A toy brand wants a small dancing music robot for children from three years up, made for it under contract. A child switches it on and sets it on a table. It plays a tune, lights its face, moves its legs and arms to the beat and stays where it was put. Small children will hold its feet, force its arms and lean on its head, and none of that may break it or hurt them. A parent changes the cells. The toy is used indoors and sold in the United States under ASTM F963.

The height is fixed by the other figures in the range. The brand sells on price and looks hard at motors, tooling and assembly time. It leaves the inner workings to the designer.

| Need | Target or limit |
|---|---|
| Volume | 200,000 a year |
| Height | 210 mm |
| Width and depth, throughout the dance | at most 150 × 120 mm |
| Mass with cells | at most 450 g |
| Supply | 4.5 V from three AA cells (LR6) |
| Dance rate at 4.5 V | 70 to 90 full movements a minute |
| Standing | soles flat, no tipping on a level table |
| Child leaning on the head | 70 N downward |
| Pull on any hand or foot | 70 N, nothing comes off |
| Limb held or forced while running | no damage |
| Gaps that change as it moves | must not admit a 5 mm rod |
| Cell door | opens only with a tool; its fastener stays with the door |
| Cost ex works, without cells | at most US$6 |

---

**1. What the child does sets the loads**

Dancing itself is light work. With 0.41 kg above the ankles (the 450 g limit less the shoes), 67 mm legs and a swing ratio of 4.4/31, gravity asks at most 4.0 N × 67 × (4.4/31)² / 2 = 2.7 mN·m of the crank. The hard cases are 70 N on the head, 70 N pulling the feet apart, and a held limb while the motor runs.

**2. Sway sideways, so that the leg openings stay narrow**

Legs could step fore and aft or sway sideways. The torso's opening lies about 44 mm below the hips. At ±8.2° a fore-and-aft leg travels 12.5 mm there and needs an opening about 17 mm wide, which lets fingers in. A sideways leg travels along the slot. The slot is 4.6 mm wide and lies in the shell's seam, and the leg thins to 4.1 mm where it passes.

**3. One motor for legs and arms**

Separate motors for legs and arms would allow more dances, but they add gearboxes, wiring and drive transistors. The cost limit decides for one.

- One crank disc at z = 85 carries two opposed eccentrics, Ø14 with 4.4 mm throw. The hips lie level with it, 31 mm to each side. Each eccentric runs in a closed yoke on one leg, so both legs stay parallel and the feet do not scrub.
- The swing is asin(4.4/31) = 8.2°. A shoe fixed to its leg would lift one edge of a 48 mm sole by nearly 7 mm. A stay beside each leg closes a parallelogram and keeps the sole flat.
- Each yoke also lifts an arm link, 14 mm from the hip. Its ±2.0 mm rocks a 6.5 mm lever, which gives the arm ±18°.

**4. Gearing in a shallow belly**

A size 130 motor gives about 0.5 mN·m at 7,800 rpm. Laid fore and aft, motor and shaft would take 33 mm of depth. Upright, they fit a gearbox 17.8 mm deep inside. An 8-tooth pinion drives a 24-tooth crown gear, then come 10:30, 10:32 and 10:34, in all 97.9:1. A worm would save a stage, but it loads the motor shaft endwise and wastes more torque.

Under that load the crank turns at 7,800/97.9 = 80 rpm; with the motor running light, at 12,500 × 4.5/6 = 9,375 rpm, it would reach 96. At 70 % efficiency it has 0.5 × 97.9 × 0.7 = 34 mN·m, more than ten times the gravity load, which leaves room for friction and tired cells.

The gears are module 0.5 acetal. The three between motor and crank shaft turn on Ø2 steel axles. All bearings are plain and greased; at these loads ball bearings would only add cost.

**5. Let forced limbs slip**

The stalled motor could put about 160 mN·m on the crank. A spring presses a ring onto six 45° dogs on the output gear. By estimate it ratchets at 85 mN·m greased and 120 dry. At 120 the last mesh carries 120/8.5 = 14 N and a yoke, at mid-swing, 120/4.4 = 27 N.

The arms need their own release, because a child turns them directly. A sprung acetal bow grips a hexagon on each shoulder hub and clicks round at about 20 mN·m. The arm then rests a sixth of a turn off until it is turned back.

The clutch cannot help when both feet are pulled apart, since the two pulls cancel at the crank. Each yoke then takes 70 × 67/31 = 151 N at the ends of the swing and, at mid-swing with the eccentrics nearest the hips, 70 × 67/(31 − 4.4) = 176 N. Both act in the same direction, so the bearings on both sides of the crank disc share up to 353 N. This is why the yokes are closed loops, with 6 mm sides.

**6. A straight path from head to floor**

Under load, ledges below the torso's top bear on the edges of two plates, the chassis in front of the legs and the linkage plate behind them. Posts of Ø5 join the plates and carry the hips. At 35 N per hip a post sees 35 × 13.0/4 = 114 N·mm, or about 9 MPa. Ankle pins of Ø2.5 turn in cheeks on the soles.

The cells lie behind the seam and the motor in front of it. Even the cells' centres, 26 mm behind the seam, stay ahead of the heels at about 33 mm.

**7. Cells, sound and light**

- Three cells stand side by side in the back. The door hooks in with two tabs, latches, and is locked by a waisted M2 × 8 screw in a brass insert. A tapping screw straight into the shell would wear its thread at each cell change. The screw's thread is driven once through a 1.7 mm hole in the door, and its waist then stays captive.
- A 36 mm speaker and the main board sit in the rear of the head. Nine lamps shine into a milky blue guide. The black face is moulded round it, so no print can scratch off.
- Nine wires run as four leads, each with a plug that fits only its own socket. The cell and motor leads rise through the open neck. No wire crosses a moving joint.

**How the pieces are made**

- *Shells, arms, hands, shoes, plates, face:* moulded ABS, which takes tapping screws well. Main walls are 1.6 mm. All moulds open in two halves without slides, for cost. So notches in the seam have ends that lean 3.5°, and the door's latch tapers.
- *Gears, clutch ring, collar, crank disc, legs, stays, links, hubs, levers:* moulded acetal, for sliding and springing. One leg moulding serves both sides, turned round.
- *Crank shaft:* C10C steel, cold-headed with a hexagon tail. Only the clip's groove is turned.
- *Contacts:* stamped DC01 steel, nickel-plated. *Springs:* coiled spring steel. *Boards:* FR4.
- *Bought:* motor, speaker, switch, plugs, axles, pins, clip, insert, door screw, and 35 equal ST2.2 × 6.5 screws.

**Assembly**

1. Stack collar, spring, ring and output gear on the crank shaft and fit the clip.
2. Press the axles into the chassis. Add gears, clutch and motor, and screw on the cover.
3. Pass stay and leg through each shoe, press in their pins and screw on the sole.
4. Hang the right leg and press on the crank disc while the shaft's head stands on an anvil. Inside the torso nothing could back it.
5. Put solvent cement on each arm's wrist pegs and close the arm round hand and shoulder hub with its screw. Lay the chest square in the front torso shell, screw the panel over it, then screw in the drive. Add left leg, arm links, closed arms and linkage plate.
6. Fit the contacts to the rear shell, fold their tails and close the torso.
7. Fit face and lamp board, speaker and main board. Plug in the leads, set the ears and close the head round the neck.
8. Add cells and door, and test.

For service the door needs one screw. The torso opens only after the head, which clasps its neck. The pressed crank disc makes the drive a unit to replace, not to repair, and the cemented wrists do the same for the arms.

**Check against the brief**

- Volume: suited to it; the cycle times are to be tested.
- Height: met, 210 mm.
- Width and depth: met in every pose, about 134 × 107 mm at the ends of the swing. Over the table the swaying arms sweep 133 + 2 × 9.5 = 152 mm. The buyer must be asked whether the limit means that; if so, each arm has to come in by at least 1 mm.
- Mass: to be tested. The estimate is 350 g and could rise to about 400.
- Supply: met, three LR6 cells in series.
- Dance rate: to be tested. At 4.5 V a steady supply would give 80 a minute under full load but up to 96 running light. So the main board is to pulse the motor, a control that isn't in the model yet, on for 92 % of the time: 96 × 0.92 = 88 running light, and 88 − 16 = 72 under full load. The rate falls as the cells run down. Keeping to the beat isn't shown: the board needs a way to sense the crank, so that the tune can follow it.
- Standing: met on a level table. The stays keep the soles flat, and the body sways 67 × 4.4/31 = 9.5 mm to each side, well within the soles' outer edges at about 54 mm. Whether it creeps on a smooth table is to be tested.
- 70 N on the head: to be tested. The legs' waists are 4.1 mm, to suit the leg slots. Scaled from an estimate of 110 N for 4.4 mm, they should buckle only above about 110 × (4.1/4.4)³ = 89 N.
- 70 N pull: to be tested. The yoke is estimated at 59 MPa against acetal's 65, a thin margin. Its stress must be worked out over the whole turn of the crank, with up to 176 N, and its sides thickened if they come too near 65. The pegs that keep each wrist shut are solvent-cemented, since pressed ones would lose grip as the ABS relaxes. Their sockets are a free fit, 0.1 mm wider than the pegs, because solvent cracks strained ABS; this adds a step and leaves arms that no longer open.
- Forced limbs: to be tested, above all the clutch when dry.
- 5 mm rod: to be tested at the leg slots, which are 4.6 mm wide; 4.9 mm would leave 0.1 mm, no more than a moulding's tolerance. Met beside the elbows: a slim arm would stand roughly 3 to 6 mm from the torso, so each arm's inner side is up to 2 mm fuller, which leaves 1 to 6 − 2 = 4 mm. **Missed** between shoe collar and belly, where the gap closes to about 0.6 mm at one end and opens beyond 6 mm. I drew it so that the shoe can swing under a rounded belly. The clutch limits the force at mid-swing but not near the ends, so this gap must be settled before sale. Rim and belly must both run level, too close together for the rod throughout the swing, which costs the torso its rounded lower corners.
- Cell door: met. A screw locks it, and the 2 mm thread can't drop back through the door's 1.7 mm hole.
- ASTM F963: to be tested as a whole; the gap at the shoe collar stands against it.
- Cost: not costed, so US$6 isn't shown; mouldings, bought parts and assembly have to be priced before release. One motor, plain bearings, moulds without slides, a shared leg and one size of tapping screw serve it.

**Still open**

The level rim and belly have to be worked out together with the torso's lower corners, the leg slots and the whole swing of the shoes. The model below doesn't have them yet, nor the motor's pulsing and the sensing of the crank. The buyer still has to say how the width is meant.

design.py (build123d, millimetres) builds the pieces and their assembly, and ends with product, the parts list, where each made piece names the folder of its shop programs. Its other words: bodies: what moves as one, the first standing still; joins: how the copies of a body hold; joints: a tree, each at 0 in the pose drawn; holds_by: the pair that keeps a setting, or hand, or load; flexible: thin and springy; stops: copies that meet at the end of a range; loops: pins that close a linkage; couples: gears, screws, belts and cables; cables: drawn only; order: each copy with the way it comes from, and how far; show: about six seconds of the product at work; along: threaded on before the wire is fixed; yearly: how many are made in a year; spec: the ratings, loads, sizes and flows of such a product; drives: what moves each axis; tools: tool points with their payload. Part 1 of 3:

FILE: design.py
"""Dance Robot: a 210 mm battery toy. One motor sways it over its shoes and pumps its arms, to music and face lights.

+x is the robot's right and +y its front; the shells part at y = 0. Torso and mechanism pieces have their origin on the
floor under the torso, head pieces in the middle of the head, moving pieces on their own pivots.
"""

import math
from functools import cache

from build123d import *


# Mouldings and screws
HEIGHT = 210
WALL = 1.6  # head and torso
PLATE = 1.6  # floors, inner walls, limbs and shoes
RIB = 1.2
DRAFT = 1  # degrees
PIN_DRAFT = 0.6
SHUT_OFF = 3.5  # the lean of a notch's sides, where the mould's halves close on each other
ROOT_R = WALL / 2  # inside corners between walls
GATE_ROOM = 0.7  # in front of a gate's stub, which stands up to 0.5 proud
FIT = 0.1  # between pieces that lie in each other
PLAY = 0.25  # between pieces that move
LEAD_IN = 0.3
LIP_H, LIP_FIT, HEAD_LIP_INSET, TORSO_LIP_INSET = 0.8, 0.05, 0.85, 0.95  # the tongue along each seam
GROOVE_W, GROOVE_DEEP = 0.7, 0.25  # styling lines
SCREW_D, SCREW_L, SCREW_HEAD_D, SCREW_HEAD_H = 2.2, 6.5, 4.2, 1.8  # ST2.2 x 6.5 everywhere but in the battery door
PILOT_D, CLEAR_D, BOSS_D, WELL_D = 1.75, 2.5, 4.4, 4.4
TUBE_D, PILOT_L = WELL_D + 2 * RIB, 9

# Head
HEAD_W, HEAD_H = 105, 81.5
HEAD_Z = HEIGHT - HEAD_H / 2
HEAD_SQUARE = 3.6  # how full the outline is: 2 would be an ellipse
HEAD_BACK, HEAD_BACK_SQUARE = 41, 3.5
HEAD_FRONT, HEAD_FRONT_SQUARE = 41, 12
HEAD_TAPER = 0.02  # the draft of both shells
HEAD_SCREWS = [(s * x, z) for x, z in ((31.7, 24.7), (38.5, -17.9)) for s in (1, -1)]
GRILLE_Z, GRILLE_R, GRILLE_ARC_W, GRILLE_ARC = 1.1, 17.8, 2.2, 42
GRILLE_SLOT, GRILLE_PITCH, GRILLE_ROW, GRILLE_PIP = (6.4, 1.6), 9.6, 6.2, 2
EAR_X, EAR_Z, EAR_R, EAR_RING_R, EAR_DOME = 53.6, -2.5, 14.7, 18.5, 3.8
EAR_FLANGE_R, EAR_FLANGE_X = 16.2, (50.2, 51.4)
EAR_SEAT_R = EAR_FLANGE_R + GATE_ROOM
SWITCH_Z, SWITCH_FLOOR = -26.2, -29.7
SWITCH_RECESS, SWITCH_SLOT, SWITCH_FLARE, SWITCH_BLEND = (20, 11), (15, 6.8), 12, 1
KNOB, KNOB_TIP, KNOB_FLANGE = (8.8, 6.2), -36, (10, 9.4, 1.2)
FACE_W, FACE_H, FACE_T = 94, 66, 1.2
FACE_FLOOR, FACE_SEAT = 36.8, 31
FACE_SCREWS = [(39, 3), (-39, 3)]
GATE_RELIEF = (6, 2, 1.7)  # wide, high and deep
FACE_CUTOUTS = [(-26, 26, 19.5, 29), (8.5, 33, -27.5, -12.5), (-33, -8.5, -27.5, -12.5), (-4.5, 4.5, -10, 16.5)]  # x and z spans in the floor under the face
EYES, EYE_R, EYE_RING = [(20, 3.5), (-20, 3.5)], 11.7, 2.6
MOUTH_Z, MOUTH_R, MOUTH_W, MOUTH_ARC = -15.4, 4.4, 1.3, 150
GUIDE_Y, GUIDE_LINK, PUPIL_RIB, WINDOW_D = 38.6, (3, 1.3), (28, 1), 11  # the light guide's back and links, the ribs under a pupil, a lamp's window
SPEAKER_Y, STRAP_Y, STRAP_W, STRAP_SCREW_X = -36.5, -30.4, 7, 23.5

# Boards
BOARD_T, BOARD_HOLE, BOARD_CORNER = 1, 2.5, 2
MAIN_BOARD, MAIN_Y, MAIN_Z = (50, 32), -18.6, -14.4  # its parts face forward, the switch backward
MAIN_HOLES = [(20, -10), (-20, -10)]
JST = {"XH": dict(pitch=2.5, hole=1, ends=2.4, width=5.75, height=7, mated=9.8),
       "PH": dict(pitch=2, hole=0.75, ends=1.9, width=4.5, height=6, mated=8),
       "ZH": dict(pitch=1.5, hole=0.7, ends=1.5, width=3.5, height=4.5, mated=5.6)}
SOCKETS = {"cells": (-17, 11.5, 2, "XH"), "lamps": (-6, 11.5, 3, "PH"), "speaker": (6, 11.5, 2, "ZH"), "motor": (17, 11.5, 2, "PH")}  # x, y, ways, series: each plug fits one socket only
LAMP_BOARD, LAMP_Y, LAMP_Z = (62, 37), 30, -4
LAMP_HOLES = [(x, z - LAMP_Z) for x, z in EYES]
LAMPS_PER_EYE, LAMP_CIRCLE, MOUTH_LAMP_Z = 4, EYE_R - EYE_RING / 2, MOUTH_Z - 3  # they stand right behind the rings
LAMP_WIRES, WIRE_HOLE = [(3.7 * k, -3) for k in (-1, 0, 1)], 0.7

# Torso: outlines are corners (x, z, radius), anticlockwise
TORSO_TOP = 126.5
TORSO = [(0, 35.4, 154), (48.7, 44.9, 18), (42.8, TORSO_TOP, 5), (-42.8, TORSO_TOP, 5), (-48.7, 44.9, 18)]
TORSO_DRAFT = 1.5
BACK_Y, BACK_Z, BACK_LEAN, BACK_CROWN, BACK_EDGE = -30.4, 89, 3.5, 460, 3.2
BELLY_Y, BELLY_Z, BELLY_R, BELLY_CROWN, BELLY_EDGE = 39.2, 51.5, 164, 360, 4.2
TORSO_SCREWS = [(42.2, 70.3), (-42.2, 70.3), (0, 42.6)]
NECK = [(30, 0, 0), (29, 16.5, 10), (-29, 16.5, 10), (-30, 0, 0), (-29, -16.5, 10), (29, -16.5, 10)]  # from above; its sides lean by the shut-off's angle
NECK_FLANGE_Z, NECK_FLANGE, NECK_GRIP_X = (133.2, 134.8), 2.5, 18
SHOULDER_Z, SHOULDER_PAD_X, SHOULDER_PAD_R = 109.5, 45.1, 11.4
LEG_SLOT = (14, 54.5, -4.6)  # from this x out round the corner up to this z, and this far behind the seam: too narrow for a 5 mm finger
PANEL = [(0, 51, 180), (36.3, 55.5, 13), (31.8, TORSO_TOP + 2, 0), (-31.8, TORSO_TOP + 2, 0), (-36.3, 55.5, 13)]
PANEL_T, PANEL_PROUD, PANEL_END = 1.2, 0.2, 17  # it runs over the torso's top edge, back to this y
CHEST_CUTOUTS = [(-29, -14.5, 84, 107), (-30, -6, 59, 81), (19.5, 30, 61, 72), (6, 30, 74, 82.5), (14.5, 29, 85, 92.5), (-7.5, 7.5, 89.5, 103.5), (-2, 16.5, 110.5, 119)]  # x and z spans in the floor under the panel
PANEL_SCREWS = [(22, 113.5, 19.5), (-22, 113.5, 19.5), (0, 72, 31.5)]  # x, z, y of the post's end
SQUARE_W, SQUARE_H, SQUARE_R, SQUARE_Z, SQUARE_PROUD, SQUARE_FLANGE = 20.5, 19.5, 3.5, 96.5, 2, 1.2

# Battery door and bay; the door's depths are measured from its seat, which leans with the back, and the bay's are plain y
DOOR_W, DOOR_Z, DOOR_R, DOOR_EDGE, DOOR_H, DOOR_SEAT = 53, (57, 121), 5.7, 3, 8.8, 2.1
DOOR_TAB_X, DOOR_TAB_W, DOOR_TAB_L, DOOR_TAB_TIP, DOOR_TAB_ROOM = 12, 6, 0.8, 0.8, 2.4  # the room under a tab lets the opened door lift off
LATCH_X, LATCH_W, LATCH_THUMB_W, LATCH_DEEP, LATCH_T, LATCH_BARB = -12.6, 10.4, 7, 9, 1.6, 0.6
LATCH_RIB, LATCH_BARB_W = (0.7, 1.5), 1.4
LATCH_Z, FINGER_RAMP = (45.4, 48.6, 52), 2.2  # lower edges of the finger recess, the thumb tab and the window
DOOR_SCREW, DOOR_EAR_W, DOOR_WELL_D, DOOR_SCREW_Y = (12.6, 53.4), 8.4, 5, -30.2
CAPTIVE_D, CAPTIVE_L, CAPTIVE_PITCH, CAPTIVE_HEAD, CAPTIVE_WAIST = 2, 8, 0.4, (4, 1.6), (1.5, 5)  # the door's screw, M2 x 8
DOOR_WEB = (1.7, 0.8)  # hole and thickness: the screw's thread is driven through it once, and its waist then stays in it
INSERT_D, INSERT_L, INSERT_Y = 3, 4, DOOR_SCREW_Y + CAPTIVE_WAIST[1] - 0.2
CELL_D, CELL_L, CELL_PIP = 14.3, 50.3, (5.1, 1.2)  # IEC LR6
CELL_PITCH, CELL_Y = 15.2, -26.4
BAY_W, BAY_Z, BAY_FLOOR, BAY_RIM, BAY_WALL = 46, (60.8, 117.2), -19.2, -31.6, 1.6
CONTACT_T, CONTACT_W, CONTACT_H, CONTACT_BARB, CONTACT_SLIT = 0.4, 10, 11.5, 0.15, 0.45
CONTACT_TAIL, CONTACT_EYE, CONTACT_EYE_D, FOLD_R = (3.6, 6.2), (0, -4.6), 1.5, 0.2  # the eye takes the die's pilot, then the wire
DIMPLE_D, DIMPLE_H = 2.6, 0.5  # reaches the shortest plus pip past the bay's lips, and centres a spring
CELL_SPRING = dict(wire=0.5, outer=4.8, coils=4, free=8.2, fitted=BAY_Z[1] - BAY_Z[0] - 2 * CONTACT_T - DIMPLE_H - CELL_L)

# Arms, in their own frame: x outward, y down the arm, z the way the halves part. Rows are (y, x0, x1, z0, z1)
ARM_TILT, ARM_ROOT_X = 45, 45.6
ARM_ROWS = [(0, -8.6, 14.4, -12, 11.4), (5, -5.6, 16.4, -13.2, 10.6), (10, -1.9, 18.1, -14.1, 9.2), (15, 0.8, 19.4, -14.9, 7.5), (20, 1.2, 20.3, -15.7, 5.8),  # from here on the inner side keeps close to the torso, so that no 5 mm finger fits between
            (25, 1.3, 20.8, -16, 5.3), (29, 1.4, 20.9, -15.1, 7.3), (33, 1.6, 20.8, -12.6, 10.9), (38, 2, 20.6, -7.9, 15.7), (43, 2.5, 20.4, -2.6, 20.6),
            (48, 2.9, 20.3, 2.8, 25.6), (53, 3.3, 20.2, 8, 30.5), (58, 3.7, 20.1, 13.2, 35.3)]
SHOULDER_R = 11.2
ARM_SEAM = [(-20, 4.6, 0), (27, -6.5, 6), (70, 36.3, 0)]  # (y, z, radius): down the upper arm, then along the forearm
ARM_SCREW, ARM_WELL_D = (6.8, 2.2, -0.7), 5  # x, y, z of the joint
ARM_LINE = -44  # the styling line round the shoulder cap runs this way through the screw
ARM_PEG, PEG_D, PEG_L, PEG_POST_D = (12.3, 33, -0.5), 2.2, 3, 2.8  # lines up the halves, which the screw clamps
WRIST = (11.6, 47, -23.8)  # outward, forward and up from the arm's root
WRIST_RIB_Y, WRIST_CHEEK_X = 41.4, 2.5  # the rib that holds the hand thickens into a cheek on each side of the hand's neck
WRIST_PEG_X, WRIST_PEG_Z = 4.6, (5, 12.3)  # in each cheek a round peg is cemented into a free hexagon socket and keeps the wrist shut
HAND_W, HAND_L, HAND_H, HAND_JAW, HAND_THUMB_L = 13.4, 13, 11, 3.6, 7
HAND_PLUG, HAND_TONGUE, HAND_NECK = (13.4, 12.2, 2), (8.4, 18.4, 2.8), 4.4

# Shoes, about the floor under the ankle
SHOE_W, SHOE_L, SHOE_H, SHOE_CENTRE, SHOE_TOE_OUT = 47, 80, 26, (0.7, 9.5), 8
SHOE_SQUARE, SHOE_DOME, SHOE_EGG, SHOE_APEX, SHOE_TAPER = 2.55, 2.8, 0.16, 20, 0.025
SHOE_LINES = (-23, 18)  # heel and toe cap, along the shoe from its centre
COLLAR = [(14, -1.9, 14.9, 9.6), (41, -3.8, 12.2, 6.3)]  # z, middle x, half width, half depth
COLLAR_TOP, COLLAR_SLANT, COLLAR_WALL, COLLAR_BLEND, COLLAR_RIM = 36.5, 16, 1.4, 1.2, 0.7
SOLE_SCREWS, SOLE_SCREW_Z, CHEEK_W = [(-1.5, -19), (4, 34)], 11, 6.8

# Linkage: hips level with the crank shaft, so that the legs stay parallel
CRANK_Z, THROW, ECCENTRIC_D, CRANK_HUB_D, CRANK_HUB_L = 85, 4.4, 14, 5, 5
CRANK_WEB_D, CRANK_WEB_T, CRANK_CORE_D, GUIDE_D = 24, 1, 6.8, 26  # the web parts the two yokes, and a guide ring backs each
SHAFT_D, SHAFT_HEAD, SHAFT_NECK, SHAFT_TAIL, SHAFT_Y = 3, (5, 2), (3.3, 4), (2.5, 12), -10.25  # across and length of the head, the knurled neck and the hexagon tail
CLIP_D, CLIP_T, CLIP_GROOVE = 4.5, 0.5, (1.9, 0.55)  # DIN 6799
HIP_X, LEG_Y, ANKLE_Z = 31, LEG_SLOT[2] / 2, 18
LEG_L = CRANK_Z - ANKLE_Z
LEG_W, LEG_DEEP, LEG_FLANGE, LEG_HUB_D, LEG_HUB_L = 7.2, 8, 2.2, 9.4, 11.5
LEG_T, LEG_WAIST, STAY_WAIST, WAIST_RAMP = 4.1, (-37, -47.5), (-30, -39.5), 2  # both are this thin where they pass the torso's slot
THIGH = [(5.1, -36), (5.1, -12), (6, 0)]  # its outer edge
YOKE_T, YOKE_NECK, YOKE_SIDE, YOKE_END, YOKE_BLEND = 3.3, (-6, 9.5), 6, 3.2, 7  # closed, it bears a pull of 70 N at the foot
STAY_IN, STAY_DOWN, STAY_W, STAY_GROOVE, STAY_WEB, STAY_EYE_D = 9, 11.5, 3.6, 1.2, 3.8, 6.4
HIP_D, HIP_BORE, STAY_POST_D, STAY_BORE = 5, 5.4, 3.7, 4.1  # the posts are drafted from these tips, and leave 0.1 of play at their roots
ANKLE_PIN_D, ANKLE_PIN_L, PIN_ROOM = 2.5, 16, 0.6  # a standard pin may be 0.5 longer than its name
JOURNAL_PLAY, END_PLAY = 0.15, 0.15
LINK_X, LINK_T, LINK_PIN_D, LINK_Z = 17, 3, 2.8, (81.5, 99, 119)  # z: foot, step, top
LINK_LEVER = HIP_X - LINK_X
HUB_D, HUB_CRANK, HUB_SQUARE, HUB_FLANGE, SADDLE_T, SADDLE_H = 6, 6.5, 4.6, 7.4, 2, 10
HUB_AF, HUB_SPIGOT_D, HUB_COLLAR_D, HUB_COLLAR_X = 5.1, 2.4, 10, 41.8
HUB_X = LINK_X + LINK_T / 2 + PLAY
JAW_W, JAW_T, JAW_Y, JAW_GRIP, LEVER_W = 8, 1.4, (-6.5, 2), 0.2, 4.2  # y: middle of the bow, tips
JAW_X = HUB_X + PLATE
SADDLE_X = JAW_X + JAW_W + PLAY
CHASSIS_Y, LINKAGE_Y, GEARBOX_Y = 3.6, -11.4, 23  # faces toward the legs, and the gearbox cover's inside
GEAR_FLOOR = CHASSIS_Y + PLATE
CHASSIS_TOP, LEDGE_X, LEDGE_RAMP, FIN_W = 122, 32, (2.5, 1.5), 11
CHASSIS = [(-35.5, 51, 5), (8, 51, 5), (35.5, 70, 5), (35.5, CHASSIS_TOP, 2), (-35.5, CHASSIS_TOP, 2)]
LINKAGE_PLATE = [(-35.5, 69, 5), (35.5, 69, 5), (35.5, CHASSIS_TOP, 2), (12, CHASSIS_TOP, 2), (12, 100, 5), (-12, 100, 5), (-12, CHASSIS_TOP, 2), (-35.5, CHASSIS_TOP, 2)]
GEARBOX = [(-32.4, 51.6, 2.5), (-2, 51.6, 2.5), (-2, 72.5, 2.5), (14, 72.5, 2.5), (14, 107, 4), (-32.4, 107, 4)]
GEARBOX_SCREWS = [(11, 104), (-29.4, 100.5), (-4.8, 54.4)]
CHASSIS_SCREWS = [(-7, 115), (25, 100), (14.5, 66), (4, 61)]
CHASSIS_DOWELS, DOWEL_D = [(x, z - 6) for x, z in CHASSIS_SCREWS[::2]], 2.4
WIRE_POSTS = (62, 98)  # z: they keep the motor's lead against the gearbox
EDGE_RIB_X, EDGE_RIB_Z, EDGE_RIB_H = 34.6, (72, 120), 3  # stiffen the chassis from the ledges to the hips
LINKAGE_SCREWS = [(s * x, z) for x, z in ((HIP_X, CRANK_Z), (31.5, 118)) for s in (1, -1)]
SOCKET_RUN, SOCKET_D, LINKAGE_CLEAR_D, LINKAGE_WELL_D = 0.6, 7.6, 2.7, 4.8  # the slots and screw holes take up the two plates' unlike shrinkage

# Gear train: 8:24, 10:30, 10:32, 10:34
MODULE, PRESSURE_ANGLE, SHIFT, BACKLASH = 0.5, 20, 0.3, 0.06  # the play in the bores opens the last mesh by 0.18, the others by 0.13
MOTOR_TEETH, CROWN_TEETH, PINION_TEETH, SECOND_TEETH, THIRD_TEETH, OUTPUT_TEETH = 8, 24, 10, 30, 32, 34
RATIO = CROWN_TEETH / MOTOR_TEETH * SECOND_TEETH * THIRD_TEETH * OUTPUT_TEETH / PINION_TEETH**3
THIRD_WAY, SECOND_WAY, CROWN_WAY = 95, 182, 212  # from each axle to the next, starting at the crank shaft
GEAR_Y = GEAR_FLOOR + 0.4  # every gear stands on this level
SECOND_Y, THIRD_Y, OUTPUT_Y, CROWN_Y = (7.9, 10.5), (8.2, 10.4, 13.9), (10.9, 13.6), (10.9, 12.5, 13.55)
CROWN_R, GEAR_HUB_D, OUTPUT_HUB_D, AXLE_D, AXLE_L, AXLE_Y = (5.9, 7), 4.2, 4.7, 2, 18, 3.4
GEAR_BORE, OUTPUT_BORE = AXLE_D + FIT, SHAFT_D + FIT
MOTOR_Y, MOTOR_DROP, PINION_Z = 15.3, 11.7, (3.6, 8.8)
PRESS = 0.03  # only holds pieces while they are put together: flats or a knurl carry the torque, and shoulders or walls trap them
CLUTCH_R, CLUTCH_T, DOGS, DOG_R, DOG_H, DOG_W, DOG_FLANK = 7.4, 2, 6, (3.3, 4.9), 0.9, 2.4, 45
FINGERS, FINGER_R, FINGER_W = 3, 6, 3.8  # the collar drives the ring far out, so that it slides under load
CLUTCH_SPRING = dict(wire=0.7, outer=6.8, coils=3, free=7.4, fitted=5.6)  # presses with 6.5 N, and with 9.7 N on top of the dogs
EFFICIENCY, CLUTCH_TORQUE, DRY_CLUTCH_TORQUE = 0.7, 0.085, 0.12  # N m at which the dogs ratchet; the motor stalls at 0.16
COLLAR_Y, SLEEVE_Y = (OUTPUT_Y[1] + CLUTCH_T + length for length in (CLUTCH_SPRING["fitted"], DOG_H + 0.5))
SPRING_GUIDE_D, CLIP_Y, SHAFT_HEAD_Y = 5.2, GEAR_Y + FIT, GEARBOX_Y - PLAY

# Bought units
MOTOR_D, MOTOR_FLATS, MOTOR_L, MOTOR_CAP, MOTOR_TABS = 20.1, 15.1, 25, 5, 3  # size 130
MOTOR_RPM, MOTOR_TORQUE = 7800, 0.0005  # at 4.5 V under load, N m
MOTOR_SHAFT_D, MOTOR_SHAFT_L, MOTOR_BOSS_D, MOTOR_BOSS_H, MOTOR_TAB_X = 2, 8, 6.1, 1.6, 6.6
SPEAKER_D, SPEAKER_H, SPEAKER_RIM, SPEAKER_RIM_H, SPEAKER_TRAY, SPEAKER_FLOOR, SPEAKER_CUP = 36, 5.5, 2.4, 0.7, 3, 29, 16
SPEAKER_TAG = (1.6, -(SPEAKER_FLOOR + SPEAKER_CUP) / 4, -SPEAKER_TRAY - 1.1)
SWITCH_L, SWITCH_W, SWITCH_H, SWITCH_LEVER, SWITCH_TRAVEL, SWITCH_PITCH, SWITCH_HOLE = 12.7, 6.9, 8, (4, 3, 4), 4, 4.7, 1.6

CRANK_ANGLE = -16


def sin(degrees):
    return math.sin(math.radians(degrees))


def cos(degrees):
    return math.cos(math.radians(degrees))


def tan(degrees):
    return math.tan(math.radians(degrees))


def polar(r, angle, centre=(0, 0)):
    return centre[0] + r * cos(angle), centre[1] + r * sin(angle)


def mesh_distance(teeth):
    return MODULE * (teeth + PINION_TEETH) / 2


THIRD_AT = polar(mesh_distance(OUTPUT_TEETH), THIRD_WAY, (0, CRANK_Z))
SECOND_AT = polar(mesh_distance(THIRD_TEETH), SECOND_WAY, THIRD_AT)
CROWN_AT = polar(mesh_distance(SECOND_TEETH), CROWN_WAY, SECOND_AT)
AXLES = [(THIRD_AT, THIRD_Y[2]), (SECOND_AT, SECOND_Y[1]), (CROWN_AT, CROWN_Y[2])]  # place, and where its gear ends
MOTOR_X, MOTOR_Z = CROWN_AT[0], CROWN_AT[1] - MOTOR_DROP
STAY_POSTS = [(s * (HIP_X - STAY_IN), CRANK_Z - STAY_DOWN) for s in (1, -1)]
ANKLE_PINS = [(0, ANKLE_Z), (-STAY_IN, ANKLE_Z - STAY_DOWN)]  # in the right shoe


# Shapes that many pieces share


def across(y):
    """The plane at depth y, seen from behind."""
    return Plane.XZ.offset(-y)


def level(z):
    return Plane.XY.offset(z)


def beside(x):
    return Plane.YZ.offset(x)


def rect(u0, u1, v0, v1, r=0):
    (u0, u1), (v0, v1) = sorted((u0, u1)), sorted((v0, v1))
    return [(u0, v0, r), (u1, v0, r), (u1, v1, r), (u0, v1, r)]


def around(u, v, w, h, r=0):
    return rect(u - w / 2, u + w / 2, v - h / 2, v + h / 2, r)


def slot(u, v, w, h):
    return around(u, v, w, h, min(w, h) / 2)


def outline(corners, grow=0.0):
    """A closed outline through corners (u, v, radius), moved outward by grow."""
    points, turns = [Vector(u, v) for u, v, _ in corners], []
    for k, (point, (_, _, r)) in enumerate(zip(points, corners)):
        a, b = (points[k - 1] - point).normalized(), (points[(k + 1) % len(points)] - point).normalized()
        half, middle, out = math.degrees(math.acos(a.dot(b))) / 2, (a + b).normalized(), grow if b.cross(a).Z > 0 else -grow
        centre = point + middle * (r / sin(half))
        if r:
            turns.append([centre + (p - centre).normalized() * (r + out) for p in (point + a * (r / tan(half)), point, point + b * (r / tan(half)))])
        else:
            turns.append([point - middle * (out / sin(half))])
    edges = []
    for turn, following in zip(turns, turns[1:] + turns[:1]):
        if len(turn) == 3:
            edges.append(Edge.make_three_point_arc(*turn))
        if (following[0] - turn[-1]).length > 1e-5:
            edges.append(Edge.make_line(turn[-1], following[0]))
    return Wire(edges)


def oval(a, b, square, egg=0.0, count=36):
    """A smooth outline between an ellipse (square = 2) and a rectangle; egg widens it toward +v."""
    points = []
    for k in range(count):
        angle = 275 + 360 * k / count
        u, v = polar((abs(cos(angle)) ** square + abs(sin(angle)) ** square) ** (-1 / square), angle)
        points.append(Vector(a * u * (1 + egg * v), b * v))
    return Wire([Edge.make_spline(points, periodic=True, parameters=list(range(count + 1)))])


def dome(square, taper, count):
    """(size, height) of the sections of a dome, as parts of the whole; the first lies a little past its base."""
    steps = []
    for k in range(-1, count):
        angle = 84 * k / (count - 1)
        size, height = polar((cos(angle) ** square + abs(sin(angle)) ** square) ** (-1 / square), angle)
        steps.append((size * (1 - taper * height), height))
    return steps


def pad(corners, root, tip, on=across, draft=DRAFT, grow=0.0):
    """A drafted rib, wall or pocket that has this outline at its tip."""
    if not draft:
        return Solid.extrude(Face(on(root) * outline(corners, grow)), on(tip).origin - on(root).origin)
    return Solid.make_loft([on(root) * outline(corners, grow + abs(tip - root) * tan(draft)), on(tip) * outline(corners, grow)], ruled=True)


def oval_pad(a, b, square, root, tip, draft=DRAFT):
    flare = abs(tip - root) * tan(draft)
    return Solid.make_loft([across(root) * oval(a + flare, b + flare, square), across(tip) * oval(a, b, square)], ruled=True)


def post(u, v, d, root, tip, on=across, draft=PIN_DRAFT):
    """A drafted boss or cored hole that is d across at its tip."""
    start, end = (on(w).from_local_coords((u, v, 0)) for w in (root, tip))
    plane, length = Plane(start, x_dir=on(0).x_dir * 0.8 + on(0).y_dir * 0.6, z_dir=end - start), abs(tip - root)
    return Solid.make_cone(d / 2 + length * tan(draft), d / 2, length, plane) if draft else Solid.make_cylinder(d / 2, length, plane)


def hole(u, v, d, start, end, on=across):
    return post(u, v, d, start, end, on, 0)


def peg(u, v, d, root, tip, on=across, draft=PIN_DRAFT):
    """A post with a lead-in at its tip."""
    body = post(u, v, d, root, tip, on, draft)
    return body.chamfer(LEAD_IN, None, body.edges().filter_by(GeomType.CIRCLE).sort_by_distance(on(tip).from_local_coords((u, v, 0)))[:1])


def lead_in(u, v, d, mouth, way, on=across):
    """The chamfer at the mouth of a bore that runs this way (1 or -1) from there."""
    return post(u, v, d - 0.6, mouth, mouth + way * (LEAD_IN + 0.3), on, 45)


def bore(u, v, d, mouth, floor, on=across):
    """A cored hole that is d across at its mouth and narrows by its draft."""
    return post(u, v, d - 2 * abs(floor - mouth) * tan(PIN_DRAFT), mouth, floor, on)


def well(u, v, mouth, seat, on=across, d=WELL_D, clear=CLEAR_D):
    """The well that a screw's head sinks into, and the hole through its floor."""
    way = math.copysign(1, seat - mouth)
    return [post(u, v, d, mouth, seat, on), hole(u, v, clear, seat - way, seat + way * (PLATE + 1), on)]


def beyond(plane):
    """All that lies on the side of a plane to which its normal points."""
    return Solid.make_box(500, 500, 250, plane.shift_origin(plane.from_local_coords((-250, -250, 0))))


def behind(y):
    return beyond(across(y))


def turned(profile, plane, axis, arc=360):
    """A profile of (u, v) points on a plane, revolved about an axis."""
    return Solid.revolve(Face(plane * Wire.make_polygon(profile)), arc, axis)


def both_sides(*shapes):
    return [*shapes, *(shape.mirror(Plane.YZ) for shape in shapes)]


def bent_slot(u, v, r, middle, arc, width):
    """The outline of a round-ended slot along an arc."""
    with BuildSketch() as sketch:
        SlotArc(Edge.make_three_point_arc(*(polar(r, middle + k * arc / 2, (u, v)) for k in (-1, 0, 1))), width)
    return sketch.sketch.face()


def mirrored(shape):
    with BuildPart() as twin:
        add(shape)
        mirror(about=Plane.YZ, mode=Mode.REPLACE)
    return twin.part


# Head


@cache
def head_skin(way, inset=0.0):
    """The back (way = -1) or the front (way = 1) of the head, reaching a little past the seam."""
    depth, square, count = (HEAD_FRONT, HEAD_FRONT_SQUARE, 28) if way > 0 else (HEAD_BACK, HEAD_BACK_SQUARE, 14)
    return Solid.make_loft([across(way * (depth - inset) * height) * oval((HEAD_W / 2 - inset) * size, (HEAD_H / 2 - inset) * size, HEAD_SQUARE)
                            for size, height in dome(square, HEAD_TAPER, count)])


def head_lip(inset, height):
    return oval_pad(HEAD_W / 2 - inset, HEAD_H / 2 - inset, HEAD_SQUARE, -0.3, height)


def about_ear(profile, arc=360, way=1):
    """A profile of (x, r) points turned about the ears' axis, on both sides; half a turn lies on one side of the seam."""
    return both_sides(turned(profile, Plane((0, 0, EAR_Z), x_dir=(1, 0, 0), z_dir=(0, way, 0)), Axis((0, 0, EAR_Z), (1, 0, 0)), arc))


def ear_rings(way):
    return about_ear([(48, 0), (EAR_X + 0.2, 0), (EAR_X, EAR_R + FIT), (EAR_X - 0.4, EAR_RING_R - 1.1), (EAR_X - 1.1, EAR_RING_R - 0.3), (48, EAR_RING_R + 0.3)], 180, way)


def head_openings():
    """The seats of the ears and the opening for the neck, which lie in the seam."""
    seat = EAR_FLANGE_X[1] + FIT
    return [*about_ear([(EAR_FLANGE_X[0] - FIT, 0), (HEAD_W, 0), (HEAD_W, EAR_R + FIT), (seat + 0.2, EAR_R + FIT), (seat, EAR_SEAT_R), (EAR_FLANGE_X[0] - FIT, EAR_SEAT_R)]),
            pad(NECK, -HEAD_H, NECK_FLANGE_Z[0] + 0.5 - HEAD_Z, level, 0, PLAY)]


def head_room(way):
    """The inside of a head shell, widened for the ears' flanges."""
    return head_skin(way, WALL) + about_ear([(47, 0), (EAR_FLANGE_X[1] - 0.3, 0), (EAR_FLANGE_X[1] - 0.3, EAR_SEAT_R), (47, EAR_SEAT_R)])


def head_ribs(way):
    """Ribs behind the ears' flanges and round the neck's flange"""
    deep, neck = way * 42, NECK[1][1]
    grip = pad(rect(NECK_GRIP_X - RIB / 2, NECK_GRIP_X + RIB / 2, -HEAD_H / 2, NECK_FLANGE_Z[1] + 3.7 - HEAD_Z), deep, way * (neck - 1), draft=PIN_DRAFT)
    notch = pad(rect(0, 30, *(z - HEAD_Z for z in NECK_FLANGE_Z)), 0, way * (neck + NECK_FLANGE + PLAY), grow=0.05)
    return both_sides(grip - notch, pad(rect(EAR_FLANGE_X[0] - 3.5, HEAD_W / 2, EAR_Z - RIB / 2, EAR_Z + RIB / 2), deep, way * (EAR_FLANGE_R - 4), draft=PIN_DRAFT))


def switch_recess(grow=0.0):
    recess = pad(slot(0, SWITCH_Z, *SWITCH_RECESS), -HEAD_BACK - 1, SWITCH_FLOOR + grow, draft=SWITCH_FLARE, grow=grow)
    return recess.fillet(SWITCH_BLEND + grow, recess.faces().sort_by(Axis.Y)[-1].edges())


def grille():
    y, (length, width) = -HEAD_BACK - 1, GRILLE_SLOT
    arcs = [Solid.extrude(across(y) * bent_slot(0, GRILLE_Z, GRILLE_R, 45 + 90 * k, GRILLE_ARC, GRILLE_ARC_W), (0, 4.8, 0)) for k in range(4)]
    places = [(s * x, z) for s in (1, -1) for x, z in ((GRILLE_PITCH, 0), (GRILLE_PITCH / 2, GRILLE_ROW), (GRILLE_PITCH / 2, -GRILLE_ROW))]
    slots = [pad(slot(x, GRILLE_Z + z, length, width), y, y + 4, draft=0) for x, z in places]
    blind = pad(slot(0, GRILLE_Z, length, width), y, -HEAD_BACK + 0.4, draft=0) - hole(0, GRILLE_Z, GRILLE_PIP, y, 0)  # the middle slot only hides the sprue's pip
    return [*arcs, *slots, *blind.solids()]


MAIN_SCREWS = [(x, MAIN_Z + z) for x, z in MAIN_HOLES]
STRAP_SCREWS = [(s * STRAP_SCREW_X, GRILLE_Z) for s in (1, -1)]
EYE_LAMPS = [polar(LAMP_CIRCLE, 360 * (k + 0.5) / LAMPS_PER_EYE, centre) for centre in EYES for k in range(LAMPS_PER_EYE)]


def make_head_rear_shell():
    back, rim = -HEAD_BACK - 1, SPEAKER_D / 2
    with BuildPart() as room:
        add(head_room(-1))
        add([switch_recess(PLATE), *head_ribs(-1), *(post(x, z, TUBE_D, back, 0) for x, z in HEAD_SCREWS)], mode=Mode.SUBTRACT)
        add([*(post(x, z, BOSS_D, back, MAIN_Y) for x, z in MAIN_SCREWS), *(post(x, z, BOSS_D, back, STRAP_Y) for x, z in STRAP_SCREWS)], mode=Mode.SUBTRACT)
        for angle in (0, 90, 180, 270):  # pads under the speaker's rim and stops round it
            turn = Location((0, 0, GRILLE_Z), (0, angle, 0))
            add(turn * pad(rect(rim - SPEAKER_RIM, rim + 1.4, -1, 1), back, SPEAKER_Y), mode=Mode.SUBTRACT)
            add(turn * pad(rect(rim + FIT, rim + 1.3, -0.9, 0.9), SPEAKER_Y - 0.5, SPEAKER_Y + 2), mode=Mode.SUBTRACT)
    with BuildPart() as shell:
        add(head_skin(-1) & behind(0))
        add([head_lip(HEAD_LIP_INSET, LIP_H), *ear_rings(-1)])
        add(room.part, mode=Mode.SUBTRACT)
        add([*head_openings(), switch_recess(), pad(slot(0, SWITCH_Z, *SWITCH_SLOT), SWITCH_FLOOR - 1, SWITCH_FLOOR + PLATE + 1, draft=0), *grille()], mode=Mode.SUBTRACT)
        add([cut for x, z in HEAD_SCREWS for cut in well(x, z, back, -PLATE)], mode=Mode.SUBTRACT)
        add([*(bore(x, z, PILOT_D, MAIN_Y, MAIN_Y - PILOT_L) for x, z in MAIN_SCREWS), *(bore(x, z, PILOT_D, STRAP_Y, -HEAD_BACK + 3.5) for x, z in STRAP_SCREWS)], mode=Mode.SUBTRACT)
    return shell.part


def face_recess(grow=0.0, floor=FACE_FLOOR):
    return oval_pad(FACE_W / 2 + grow, FACE_H / 2 + grow, HEAD_SQUARE, HEAD_FRONT + 1, floor).rotate(Axis.Y, 180)


def gate_relief():
    """A window in the corner of the face's recess, under the chin's skin: the stub of the face's gate stands free in it"""
    width, height, deep = GATE_RELIEF
    return pad(around(0, -FACE_H / 2 - RIB / 2, width, height), FACE_FLOOR - PLATE - 1, FACE_FLOOR + deep, draft=SHUT_OFF)


def make_head_front_shell():
    floor = FACE_FLOOR - PLATE
    with BuildPart() as room:
        add(head_room(1))
        add(face_recess(RIB, floor), mode=Mode.SUBTRACT)
        add([*head_ribs(1), *(post(x, z, BOSS_D + 1, FACE_FLOOR, 0) for x, z in HEAD_SCREWS), *(post(x, z, BOSS_D, FACE_FLOOR, LAMP_Y) for x, z in EYES),
             *(post(x, z, TUBE_D + 0.3, FACE_FLOOR, FACE_SEAT - PLATE) for x, z in FACE_SCREWS)], mode=Mode.SUBTRACT)
    with BuildPart() as shell:
        add(head_skin(1) - face_recess(FIT) - behind(0))
        add(ear_rings(1))
        add(room.part, mode=Mode.SUBTRACT)
        add(head_lip(HEAD_LIP_INSET - LIP_FIT, LIP_H + 0.2) - head_lip(WALL + 1, LIP_H + 1), mode=Mode.SUBTRACT)
        add(head_openings(), mode=Mode.SUBTRACT)
        for x, z in HEAD_SCREWS:  # the bosses are cored from under the face
            add([bore(x, z, PILOT_D, 0, SCREW_L), post(x, z, 3, FACE_FLOOR + 1, SCREW_L + PLATE)], mode=Mode.SUBTRACT)
        add([bore(x, z, PILOT_D, LAMP_Y, FACE_FLOOR) for x, z in EYES], mode=Mode.SUBTRACT)
        add([cut for x, z in FACE_SCREWS for cut in socket(x, z, FACE_FLOOR + 1, FACE_SEAT)], mode=Mode.SUBTRACT)
        add([hole(x, z, WINDOW_D, floor - 1, FACE_FLOOR + 1) for x, z in [*EYE_LAMPS, (0, MOUTH_LAMP_Z)]], mode=Mode.SUBTRACT)  # light windows
        add([gate_relief(), *(pad(rect(*spans, 3), FACE_FLOOR + 1, floor - 1) for spans in FACE_CUTOUTS)], mode=Mode.SUBTRACT)
    return shell.part


def socket(x, z, mouth, seat):
    """Takes the post of a panel, which is screwed from behind."""
    return [post(x, z, BOSS_D + 2 * FIT, mouth, seat), hole(x, z, CLEAR_D, seat + 1, seat - PLATE - 1)]


def face_lights():
    """The eye rings and the smile."""
    top = HEAD_FRONT + 1
    rings = [post(x, z, 2 * EYE_R, GUIDE_Y, top) - post(x, z, 2 * (EYE_R - EYE_RING), top + 1, GUIDE_Y - 1) for x, z in EYES]
    smile = [across(y) * bent_slot(0, MOUTH_Z, MOUTH_R, 270, MOUTH_ARC, MOUTH_W + flare).outer_wire() for y, flare in ((GUIDE_Y, 0.12), (top, 0))]
    return [*rings, Solid.make_loft(smile, ruled=True)]


def guide_links():
    """They join the three lights behind the face's skin"""
    (x, z), (width, thick) = EYES[0], GUIDE_LINK
    bars = [around(0, z, 2 * (x - LAMP_CIRCLE), width), rect(-width / 2, width / 2, MOUTH_LAMP_Z, z), around(0, MOUTH_LAMP_Z, WINDOW_D + 1, 6, 2)]
    return [pad(bar, GUIDE_Y, GUIDE_Y + thick, draft=0) for bar in bars]


def face_body():
    """Both shots of the face as one. A cross of ribs runs from each pupil behind its ring to the skin outside, and stands on the head's floor."""
    length, width = PUPIL_RIB
    with BuildPart() as room:
        add(head_skin(1, FACE_T) & oval_pad(FACE_W / 2 - FACE_T, FACE_H / 2 - FACE_T, HEAD_SQUARE, FACE_FLOOR - 1, HEAD_FRONT))
        fillet([edge for edge in room.edges() if edge.bounding_box().min.Y > FACE_FLOOR and edge.length > FACE_W], FACE_T / 2)  # inside the rim
        add([pad(around(x, z, *size), HEAD_FRONT, FACE_FLOOR, draft=PIN_DRAFT) for x, z in EYES for size in ((length, width), (width, length))], mode=Mode.SUBTRACT)
        fillet([edge for edge in room.edges(Select.LAST) if edge.bounding_box().min.Y > GUIDE_Y and 2 * width < edge.length < length], FACE_T / 4)  # the ribs' roots
    with BuildPart() as face:
        add(head_skin(1) & oval_pad(FACE_W / 2 - FIT, FACE_H / 2 - FIT, HEAD_SQUARE, FACE_FLOOR, HEAD_FRONT + 1))
        add(room.part, mode=Mode.SUBTRACT)
        add([*(post(x, z, BOSS_D, HEAD_FRONT - FACE_T, FACE_SEAT) for x, z in FACE_SCREWS), *(light & behind(HEAD_FRONT - FACE_T / 2) for light in face_lights()), *guide_links()])
        add([bore(x, z, PILOT_D, FACE_SEAT, HEAD_FRONT - 2.2) for x, z in FACE_SCREWS], mode=Mode.SUBTRACT)
    return face.part


def make_face_plate():
    with BuildPart() as face:
        add(face_body())
        add([*face_lights(), *guide_links()], mode=Mode.SUBTRACT)
    return face.part


def make_light_guide():
    """Milky, so that it spreads the lamps' light along the rings."""
    with BuildPart() as guide:
        add([light & head_skin(1) for light in face_lights()])
        add(guide_links())
    return guide.part


def make_ear():
    """About the middle of its flange's inner face, with the dome toward +z."""
    flange, rim = EAR_FLANGE_X[1] - EAR_FLANGE_X[0], EAR_X - EAR_FLANGE_X[0]
    with BuildPart() as ear:
        with BuildSketch(Plane.XZ):
            with BuildLine():
                Polyline((EAR_R - PLATE - 0.1, rim - 1), (EAR_R - PLATE, 0), (EAR_FLANGE_R, 0), (EAR_FLANGE_R, flange), (EAR_R, flange), (EAR_R - 0.05, rim))
                TangentArc((0, rim + EAR_DOME), (EAR_R - 0.05, rim), tangent=(1, 0))
                TangentArc((0, rim + EAR_DOME - PLATE), (EAR_R - PLATE - 0.1, rim - 1), tangent=(1, 0))
                Line((0, rim + EAR_DOME - PLATE), (0, rim + EAR_DOME))
            make_face()
        revolve(axis=Axis.Z)
    return ear.part


def make_switch_knob():
    """About its flange's inner face, with the grip toward +z."""
    (w, h, t), (lever_w, lever_h, lever_l) = KNOB_FLANGE, SWITCH_LEVER
    tip = MAIN_Y - SWITCH_H - 0.2 - KNOB_TIP
    with BuildPart() as knob:
        add(pad(around(0, 0, *KNOB, 2.6), t, tip, level, grow=-0.1))
        fillet(knob.edges().group_by(Axis.Z)[-1], 1.8)
        add(pad(around(0, 0, w, h, 2), 0, t, level, 0))  # keeps it behind the slot
        add([pad(around(0, 0, lever_w - PRESS, lever_h - PRESS), 0, lever_l, level, 0), pad(around(0, 0, lever_w - 0.6, lever_h - 0.6), lever_l, tip - PLATE, level)], mode=Mode.SUBTRACT)
    return knob.part


def make_speaker_strap():
    rim = SPEAKER_D / 2
    with BuildPart() as strap:
        add(pad(slot(0, GRILLE_Z, 2 * STRAP_SCREW_X + STRAP_W, STRAP_W), STRAP_Y, STRAP_Y + PLATE, draft=0))
        add(both_sides(pad(rect(rim - 1.8, rim - 0.4, GRILLE_Z - 3, GRILLE_Z + 3), STRAP_Y, SPEAKER_Y + SPEAKER_RIM_H + 0.5)))  # feet on the speaker's rim
        add([hole(x, z, CLEAR_D, STRAP_Y, STRAP_Y + PLATE) for x, z in STRAP_SCREWS], mode=Mode.SUBTRACT)
    return strap.part


def socket_pins(x, y, ways, series):
    return [(x + JST[series]["pitch"] * (k - (ways - 1) / 2), y) for k in range(ways)]


SWITCH_PINS = [(k * SWITCH_PITCH, SWITCH_Z - MAIN_Z) for k in (-1, 0, 1)]


def board(size, drills):
    with BuildPart() as bare:
        with BuildSketch():
            RectangleRounded(*size, BOARD_CORNER)
            for d, places in drills:
                with Locations(*places):
                    Circle(d / 2, mode=Mode.SUBTRACT)
        extrude(amount=BOARD_T)
    return bare.part


def make_main_board():
    return board(MAIN_BOARD, [(BOARD_HOLE, MAIN_HOLES), (SWITCH_HOLE, SWITCH_PINS), *((JST[s[-1]]["hole"], socket_pins(*s)) for s in SOCKETS.values())])


def make_lamp_board():
    return board(LAMP_BOARD, [(BOARD_HOLE, LAMP_HOLES), (WIRE_HOLE, LAMP_WIRES)])


# Torso


def back_plane(depth):
    """A plane that leans with the back, this far inside its crown; its normal points outward."""
    return Plane((0, BACK_Y, BACK_Z), x_dir=(1, 0, 0), z_dir=(0, -cos(BACK_LEAN), sin(BACK_LEAN))).offset(-depth)


def seat(height=0.0):
    """The plane this far outside the battery door's seat."""
    return back_plane(DOOR_SEAT - height)


def seat_y(z, height=0.0):
    return seat(height).origin.Y + (z - seat(height).origin.Z) * tan(BACK_LEAN)


@cache
def back(inset=0.0):
    """All that lies inside the crowned back."""
    r = BACK_CROWN - inset
    arc = [(r * sin(a), BACK_CROWN - r * cos(a)) for a in (-8, 0, 8)]
    profile = Wire([Edge.make_three_point_arc(*arc), *Wire.make_polygon([arc[2], (arc[2][0], 50), (arc[0][0], 50), arc[0]], close=False).edges()])
    return Location((0, BACK_Y, BACK_Z), (-BACK_LEAN, 0, 0)) * Solid.extrude(Face(level(-70) * profile), (0, 0, 130))


@cache
def belly(inset=0.0):
    """All that lies inside the front, which is crowned both ways."""
    sections = []
    for angle in range(-8, 33, 8):
        y, z = polar(BELLY_R - inset, angle, (BELLY_Y - BELLY_R, BELLY_Z))
        arc = [polar(BELLY_CROWN, a, (0, y - BELLY_CROWN)) for a in (80, 90, 100)]
        sections.append(level(z) * Wire([Edge.make_three_point_arc(*arc), *Wire.make_polygon([arc[2], (arc[2][0], -12), (arc[0][0], -12), arc[0]], close=False).edges()]))
    return Solid.make_loft(sections)


@cache
def torso_skin(way, inset=0.0):
    """The back (way = -1) or the front (way = 1) of the torso with its half of the neck; inside, it reaches past the seam."""
    deep, past = 42, 3 if inset else 0
    with BuildPart() as skin:
        add(pad(TORSO, -way * past, way * deep, draft=TORSO_DRAFT, grow=-inset - deep * tan(TORSO_DRAFT)))
        add(belly(inset) if way > 0 else back(inset), mode=Mode.INTERSECT)
        fillet(skin.faces().sort_by(Axis.Y)[-1 if way > 0 else 0].edges(), (BELLY_EDGE if way > 0 else BACK_EDGE) - inset)
        neck = pad(NECK, TORSO_TOP - 4, NECK_FLANGE_Z[1] + (9 if inset else -1), level, 0, -inset)
        add(neck - behind(-past) if way > 0 else neck & behind(past))
    return skin.part

def torso_wall(way, inset=0.0):
    """The skin, rounded under the head where the neck stands on it"""
    skin = torso_skin(way, inset)
    top, neck = TORSO_TOP - inset, NECK[0][0] + 1
    root = [edge for edge in skin.edges() if all(abs(v.X) < neck and top - 1 < v.Z < top + 0.5 for v in edge.vertices())]
    return skin.fillet(ROOT_R + inset, root)


def neck_flange(way):
    return pad(NECK, NECK_FLANGE_Z[0] - 1, NECK_FLANGE_Z[1] + 1, level, 0, NECK_FLANGE) & pad(rect(-40, 40, *NECK_FLANGE_Z), 0, way * (NECK[1][1] + NECK_FLANGE + 1), draft=PIN_DRAFT)


def torso_lip(inset, height):
    """The tongue runs round the torso as far as the neck."""
    return pad(TORSO, -0.3, height, grow=-inset)


def about_shoulder(profile, arc=360, way=1):
    return both_sides(turned(profile, Plane((0, 0, SHOULDER_Z), x_dir=(1, 0, 0), z_dir=(0, way, 0)), Axis((0, 0, SHOULDER_Z), (1, 0, 0)), arc))


def shoulder_pads(way):
    return about_shoulder([(42, 0), (SHOULDER_PAD_X + 0.2, 0), (SHOULDER_PAD_X - 0.1, SHOULDER_PAD_R), (42, SHOULDER_PAD_R + 0.2)], 180, way)


def shoulder_bores():
    return both_sides(hole(0, SHOULDER_Z, HUB_D + PLAY, 40, 2 * SHOULDER_PAD_X, beside))


def leg_slots():
    """Their ends lean by the shut-off's angle"""
    x, z, y = LEG_SLOT
    return both_sides(pad(rect(x, 55, 30, z), LIP_H + 1, y, draft=SHUT_OFF))


DOOR = rect(-DOOR_W / 2, DOOR_W / 2, *DOOR_Z, DOOR_R)
BAY = rect(-BAY_W / 2, BAY_W / 2, *BAY_Z, 2.5)
DOOR_EAR = [(DOOR_SCREW[0] + s * DOOR_EAR_W / 2, z, r) for s, z, r in ((-1, DOOR_SCREW[1] - DOOR_EAR_W / 2, DOOR_EAR_W / 2), (1, DOOR_SCREW[1] - DOOR_EAR_W / 2, DOOR_EAR_W / 2),
                                                                        (1, DOOR_Z[0] + RIB, 0), (-1, DOOR_Z[0] + RIB, 0))]
FINGER_RECESS = rect(LATCH_X - LATCH_W / 2 - PLAY, LATCH_X + LATCH_W / 2 + PLAY, LATCH_Z[0], DOOR_Z[0] + 1, 1)
BRIDGE_W = CELL_PITCH + CONTACT_W
CONTACTS = [(-CELL_PITCH / 2, 0, BRIDGE_W), (CELL_PITCH / 2, 1, BRIDGE_W), (CELL_PITCH, 0, CONTACT_W), (-CELL_PITCH, 1, CONTACT_W)]  # x, end of the bay, width


def sunk(corners, height, grow=0.0):
    """A recess in the back, down to this height over the door's seat."""
    return pad(corners, BACK_Y - 8, BACK_Y + 8, grow=grow - 0.05) & beyond(seat(height))


def back_recesses(grow=0.0):
    """For the door, for the finger at its latch and for its screw's ear. The finger's runs out in a ramp."""
    foot = LATCH_Z[0] + FINGER_RAMP
    ramp = beyond(Plane((0, seat_y(foot, -0.3), foot), z_dir=(0, -1, 1)).offset(-grow))
    return [sunk(DOOR, -grow, PLAY + grow), sunk(FINGER_RECESS, -0.3 - grow, grow) & ramp, pad(DOOR_EAR, BACK_Y - 8, DOOR_SCREW_Y + PLATE + grow, grow=PLAY + grow)]


def bay_body():
    """The door's seat and the bay from inside the torso. The bay's ends stay square under the contacts' tails"""
    mouth, floor, grow = BACK_Y - 6, BAY_FLOOR + PLATE, BAY_WALL - 0.2
    trough = pad(rect(-BAY_W / 2, BAY_W / 2, *DOOR_Z), mouth, floor, grow=grow)
    trough = trough.fillet(ROOT_R + BAY_WALL, trough.faces().sort_by(Axis.Y)[-1].edges().filter_by(Axis.Z))
    with BuildPart() as body:
        add([back_recesses(PLATE)[0], pad(BAY, mouth, floor, grow=grow)])
        fillet(body.faces().filter_by(seat()).sort_by(Axis.Y)[-1].inner_wires()[0].edges(), ROOT_R)
        add(beyond(across(floor - ROOT_R - BAY_WALL - 1).reverse()) - trough, mode=Mode.SUBTRACT)
    return body.part


def bay_room():
    """Three cells side by side; the contacts slide into slits at both ends"""
    with BuildPart() as room:
        add(pad(BAY, BAY_RIM - 1, BAY_FLOOR, draft=PIN_DRAFT, grow=-0.1) & pad(rect(-30, 30, BAY_Z[0] + 1.55, BAY_Z[1] - 1.55), BAY_RIM - 1, BAY_FLOOR, draft=PIN_DRAFT))
        add(both_sides(pad(rect(CELL_PITCH / 2 - RIB / 2, CELL_PITCH / 2 + RIB / 2, *BAY_Z), BAY_FLOOR + 1, BAY_FLOOR - 3.5)), mode=Mode.SUBTRACT)
        fillet(room.edges().group_by(Axis.Y)[-1], ROOT_R)
        for x, end, width in CONTACTS:
            z, way = BAY_Z[end], 1 - 2 * end
            add(pad(rect(x - width / 2 - 0.02, x + width / 2 + 0.02, z, z + way * CONTACT_SLIT), BAY_RIM - 1, BAY_FLOOR, draft=PIN_DRAFT))
            add(pad(rect(x - width / 2 + 1, x + width / 2 - 1, z + way * 0.3, z + way * 3), BAY_RIM - 1, BAY_FLOOR, draft=PIN_DRAFT))
            add(pad(rect(x - 2, x + 2, z, z + way), BAY_FLOOR - 1, BAY_FLOOR + PLATE + 1, draft=0))  # the tail goes through the floor
    return room.part


def door_catches():
    """Windows for the latch and the two tabs; the tabs hook under the back's wall."""
    latch = pad(rect(LATCH_X - LATCH_W / 2 - PLAY, LATCH_X + LATCH_W / 2 + PLAY, LATCH_Z[2], DOOR_Z[0] + PLATE + PLAY), BACK_Y - 4, BACK_Y + 6, draft=0)
    x0, x1, top = DOOR_TAB_X - DOOR_TAB_W / 2 - PLAY, DOOR_TAB_X + DOOR_TAB_W / 2 + PLAY, DOOR_Z[1] + PLAY
    return [latch, *both_sides(pad(rect(x0, x1, DOOR_Z[1] - DOOR_TAB_ROOM, top + PLATE + PLAY), BACK_Y + 8, BACK_Y) - beyond(seat(FIT)))]


def ledges(root, edge):
    """Ribs under the torso's top that pass a load on the head straight to the plates over the hips. Their tips are ramps that ride onto a plate's edge"""
    low, run, rise = CHASSIS_TOP + FIT, math.copysign(LEDGE_RAMP[0], edge - root), LEDGE_RAMP[1]
    rib = pad(rect(LEDGE_X - RIB / 2, LEDGE_X + RIB / 2, low, TORSO_TOP), root, edge + run, draft=PIN_DRAFT)
    return both_sides(rib - pad([(edge - run, low - rise, 0), (edge + run, low - rise, 0), (edge + run, low + rise, 0)], LEDGE_X - RIB, LEDGE_X + RIB, beside, 0))


def make_torso_rear_shell():
    mouth = BACK_Y - 6
    with BuildPart() as room:
        add(torso_wall(-1, WALL))
        add([bay_body(), *back_recesses(PLATE)[1:]], mode=Mode.SUBTRACT)
        add([post(*DOOR_SCREW, 2 * INSERT_D, mouth, INSERT_Y + INSERT_L + RIB), *(post(x, z, TUBE_D, mouth, 0) for x, z in TORSO_SCREWS), *ledges(mouth, LINKAGE_Y)], mode=Mode.SUBTRACT)
    with BuildPart() as shell:
        add(torso_wall(-1))
        add([torso_lip(TORSO_LIP_INSET, LIP_H), neck_flange(-1), *shoulder_pads(-1)])
        add(room.part, mode=Mode.SUBTRACT)
        add(back_recesses(), mode=Mode.SUBTRACT)
        add(pad(BAY, BAY_FLOOR, BAY_RIM, grow=BAY_WALL - 0.2) & beyond(seat(-0.5)))  # the bay's wall stands up into the door
        add([bay_room(), *door_catches(), *shoulder_bores(), *leg_slots()], mode=Mode.SUBTRACT)
        add([post(*DOOR_SCREW, INSERT_D + 2 * FIT, DOOR_SCREW_Y, INSERT_Y), hole(*DOOR_SCREW, INSERT_D, INSERT_Y, INSERT_Y + INSERT_L)], mode=Mode.SUBTRACT)
        add([cut for x, z in TORSO_SCREWS for cut in well(x, z, mouth, -PLATE)], mode=Mode.SUBTRACT)
    return shell.part


SQUARE = around(0, SQUARE_Z, SQUARE_W, SQUARE_H, SQUARE_R)


def layer(corners, outer, inner, grow=0.0):
    """A patch of the front between two depths under its skin; outer = None leaves it open to the outside."""
    patch = pad(corners, BELLY_Y + 4, 12, draft=0, grow=grow) - belly(inner)
    return patch if outer is None else patch & belly(outer)


def panel_patch(depth, grow=0.0):
    """All that lies over the chest panel's outline, down to this depth under the torso's skin."""
    return pad(PANEL, BELLY_Y + 4, PANEL_END - grow, draft=0, grow=grow) - torso_skin(1, depth)


def chest_recesses(grow=0.0):
    """For the panel and for the square's flange, with a notch for the stub of the square's gate"""
    notch, floor = around(SQUARE_W / 2 + SQUARE_FLANGE, SQUARE_Z, 2 * GATE_ROOM, 6), PANEL_T + 1 + grow
    return [panel_patch(PANEL_T + grow, FIT + grow), layer(SQUARE, None, floor, SQUARE_FLANGE + PLAY + grow), layer(notch, None, floor, grow)]


def make_torso_front_shell():
    front = BELLY_Y + 2
    with BuildPart() as room:
        add(torso_wall(1, WALL))
        add(chest_recesses(PLATE), mode=Mode.SUBTRACT)
        add([*(post(x, z, BOSS_D, front, 0) for x, z in TORSO_SCREWS), *(post(x, z, BOSS_D + 1, front, GEAR_FLOOR) for x, z in CHASSIS_SCREWS),
             *(post(x, z, TUBE_D + 0.3, front, y - PLATE) for x, z, y in PANEL_SCREWS)], mode=Mode.SUBTRACT)
        add([*both_sides(pad(rect(TORSO_SCREWS[0][0], 50, TORSO_SCREWS[0][1] - 1.3, TORSO_SCREWS[0][1] + 1.3), front, LIP_H + 0.5, draft=PIN_DRAFT)),
             pad(rect(-1.3, 1.3, 36, TORSO_SCREWS[2][1]), front, LIP_H + 0.5, draft=PIN_DRAFT)], mode=Mode.SUBTRACT)  # tie the bosses to the wall
        add([*ledges(front, CHASSIS_Y), *(pad(around(x, z, RIB, FIN_W), front, GEAR_FLOOR + 1, draft=PIN_DRAFT) for x, z in CHASSIS_SCREWS)], mode=Mode.SUBTRACT)
        add([peg(x, z, DOWEL_D, front, CHASSIS_Y - 1) for x, z in CHASSIS_DOWELS], mode=Mode.SUBTRACT)
    with BuildPart() as shell:
        add(torso_wall(1))
        add([neck_flange(1), *shoulder_pads(1)])
        add(room.part, mode=Mode.SUBTRACT)
        add(torso_lip(TORSO_LIP_INSET - LIP_FIT, LIP_H + 0.2) - pad(TORSO, -1, LIP_H + 1, draft=0, grow=-WALL - 0.3), mode=Mode.SUBTRACT)
        add([*chest_recesses(), *shoulder_bores(), *(bore(x, z, PILOT_D, 0, PILOT_L) for x, z in TORSO_SCREWS)], mode=Mode.SUBTRACT)
        for x, z in CHASSIS_SCREWS:  # these bosses are cored from under the chest panel
            add([bore(x, z, PILOT_D, GEAR_FLOOR, GEAR_FLOOR + SCREW_L), post(x, z, 3, front, GEAR_FLOOR + SCREW_L + PLATE)], mode=Mode.SUBTRACT)
        add([cut for x, z, y in PANEL_SCREWS for cut in socket(x, z, front, y)], mode=Mode.SUBTRACT)
        add([pad(rect(*spans, 3), front, GEARBOX_Y - 2) for spans in CHEST_CUTOUTS], mode=Mode.SUBTRACT)
    return shell.part


def make_chest_panel():
    with BuildPart() as panel:
        add(panel_patch(PANEL_T) & torso_skin(1, -PANEL_PROUD))
        add([post(x, z, BOSS_D, BELLY_Y + 2, y) & belly(PANEL_T / 2) for x, z, y in PANEL_SCREWS])
        add([pad(SQUARE, BELLY_Y + 4, 12, draft=0, grow=FIT), *(bore(x, z, PILOT_D, y, y + 5.6) for x, z, y in PANEL_SCREWS)], mode=Mode.SUBTRACT)
    return panel.part


def make_chest_square():
    with BuildPart() as square:
        add(pad(SQUARE, 25, BELLY_Y, grow=-0.2) & belly(-SQUARE_PROUD))
        fillet(square.faces().sort_by(Axis.Y)[-1].edges(), 1)
        add(belly(PANEL_T + 0.5), mode=Mode.SUBTRACT)
        add(layer(SQUARE, PANEL_T, PANEL_T + 1, SQUARE_FLANGE))  # trapped behind the panel
        add(pad(SQUARE, 25, BELLY_Y, grow=-PLATE) & belly(PLATE - SQUARE_PROUD), mode=Mode.SUBTRACT)
    return square.part


def door_cup(inset=0.0):
    with BuildPart() as cup:
        add(pad(DOOR, BACK_Y + 6, BACK_Y - 12, grow=-inset - 0.25) - beyond(seat(DOOR_H - inset)))
        fillet(cup.faces().sort_by(Axis.Y)[0].edges(), DOOR_EDGE - inset)
    return cup.part
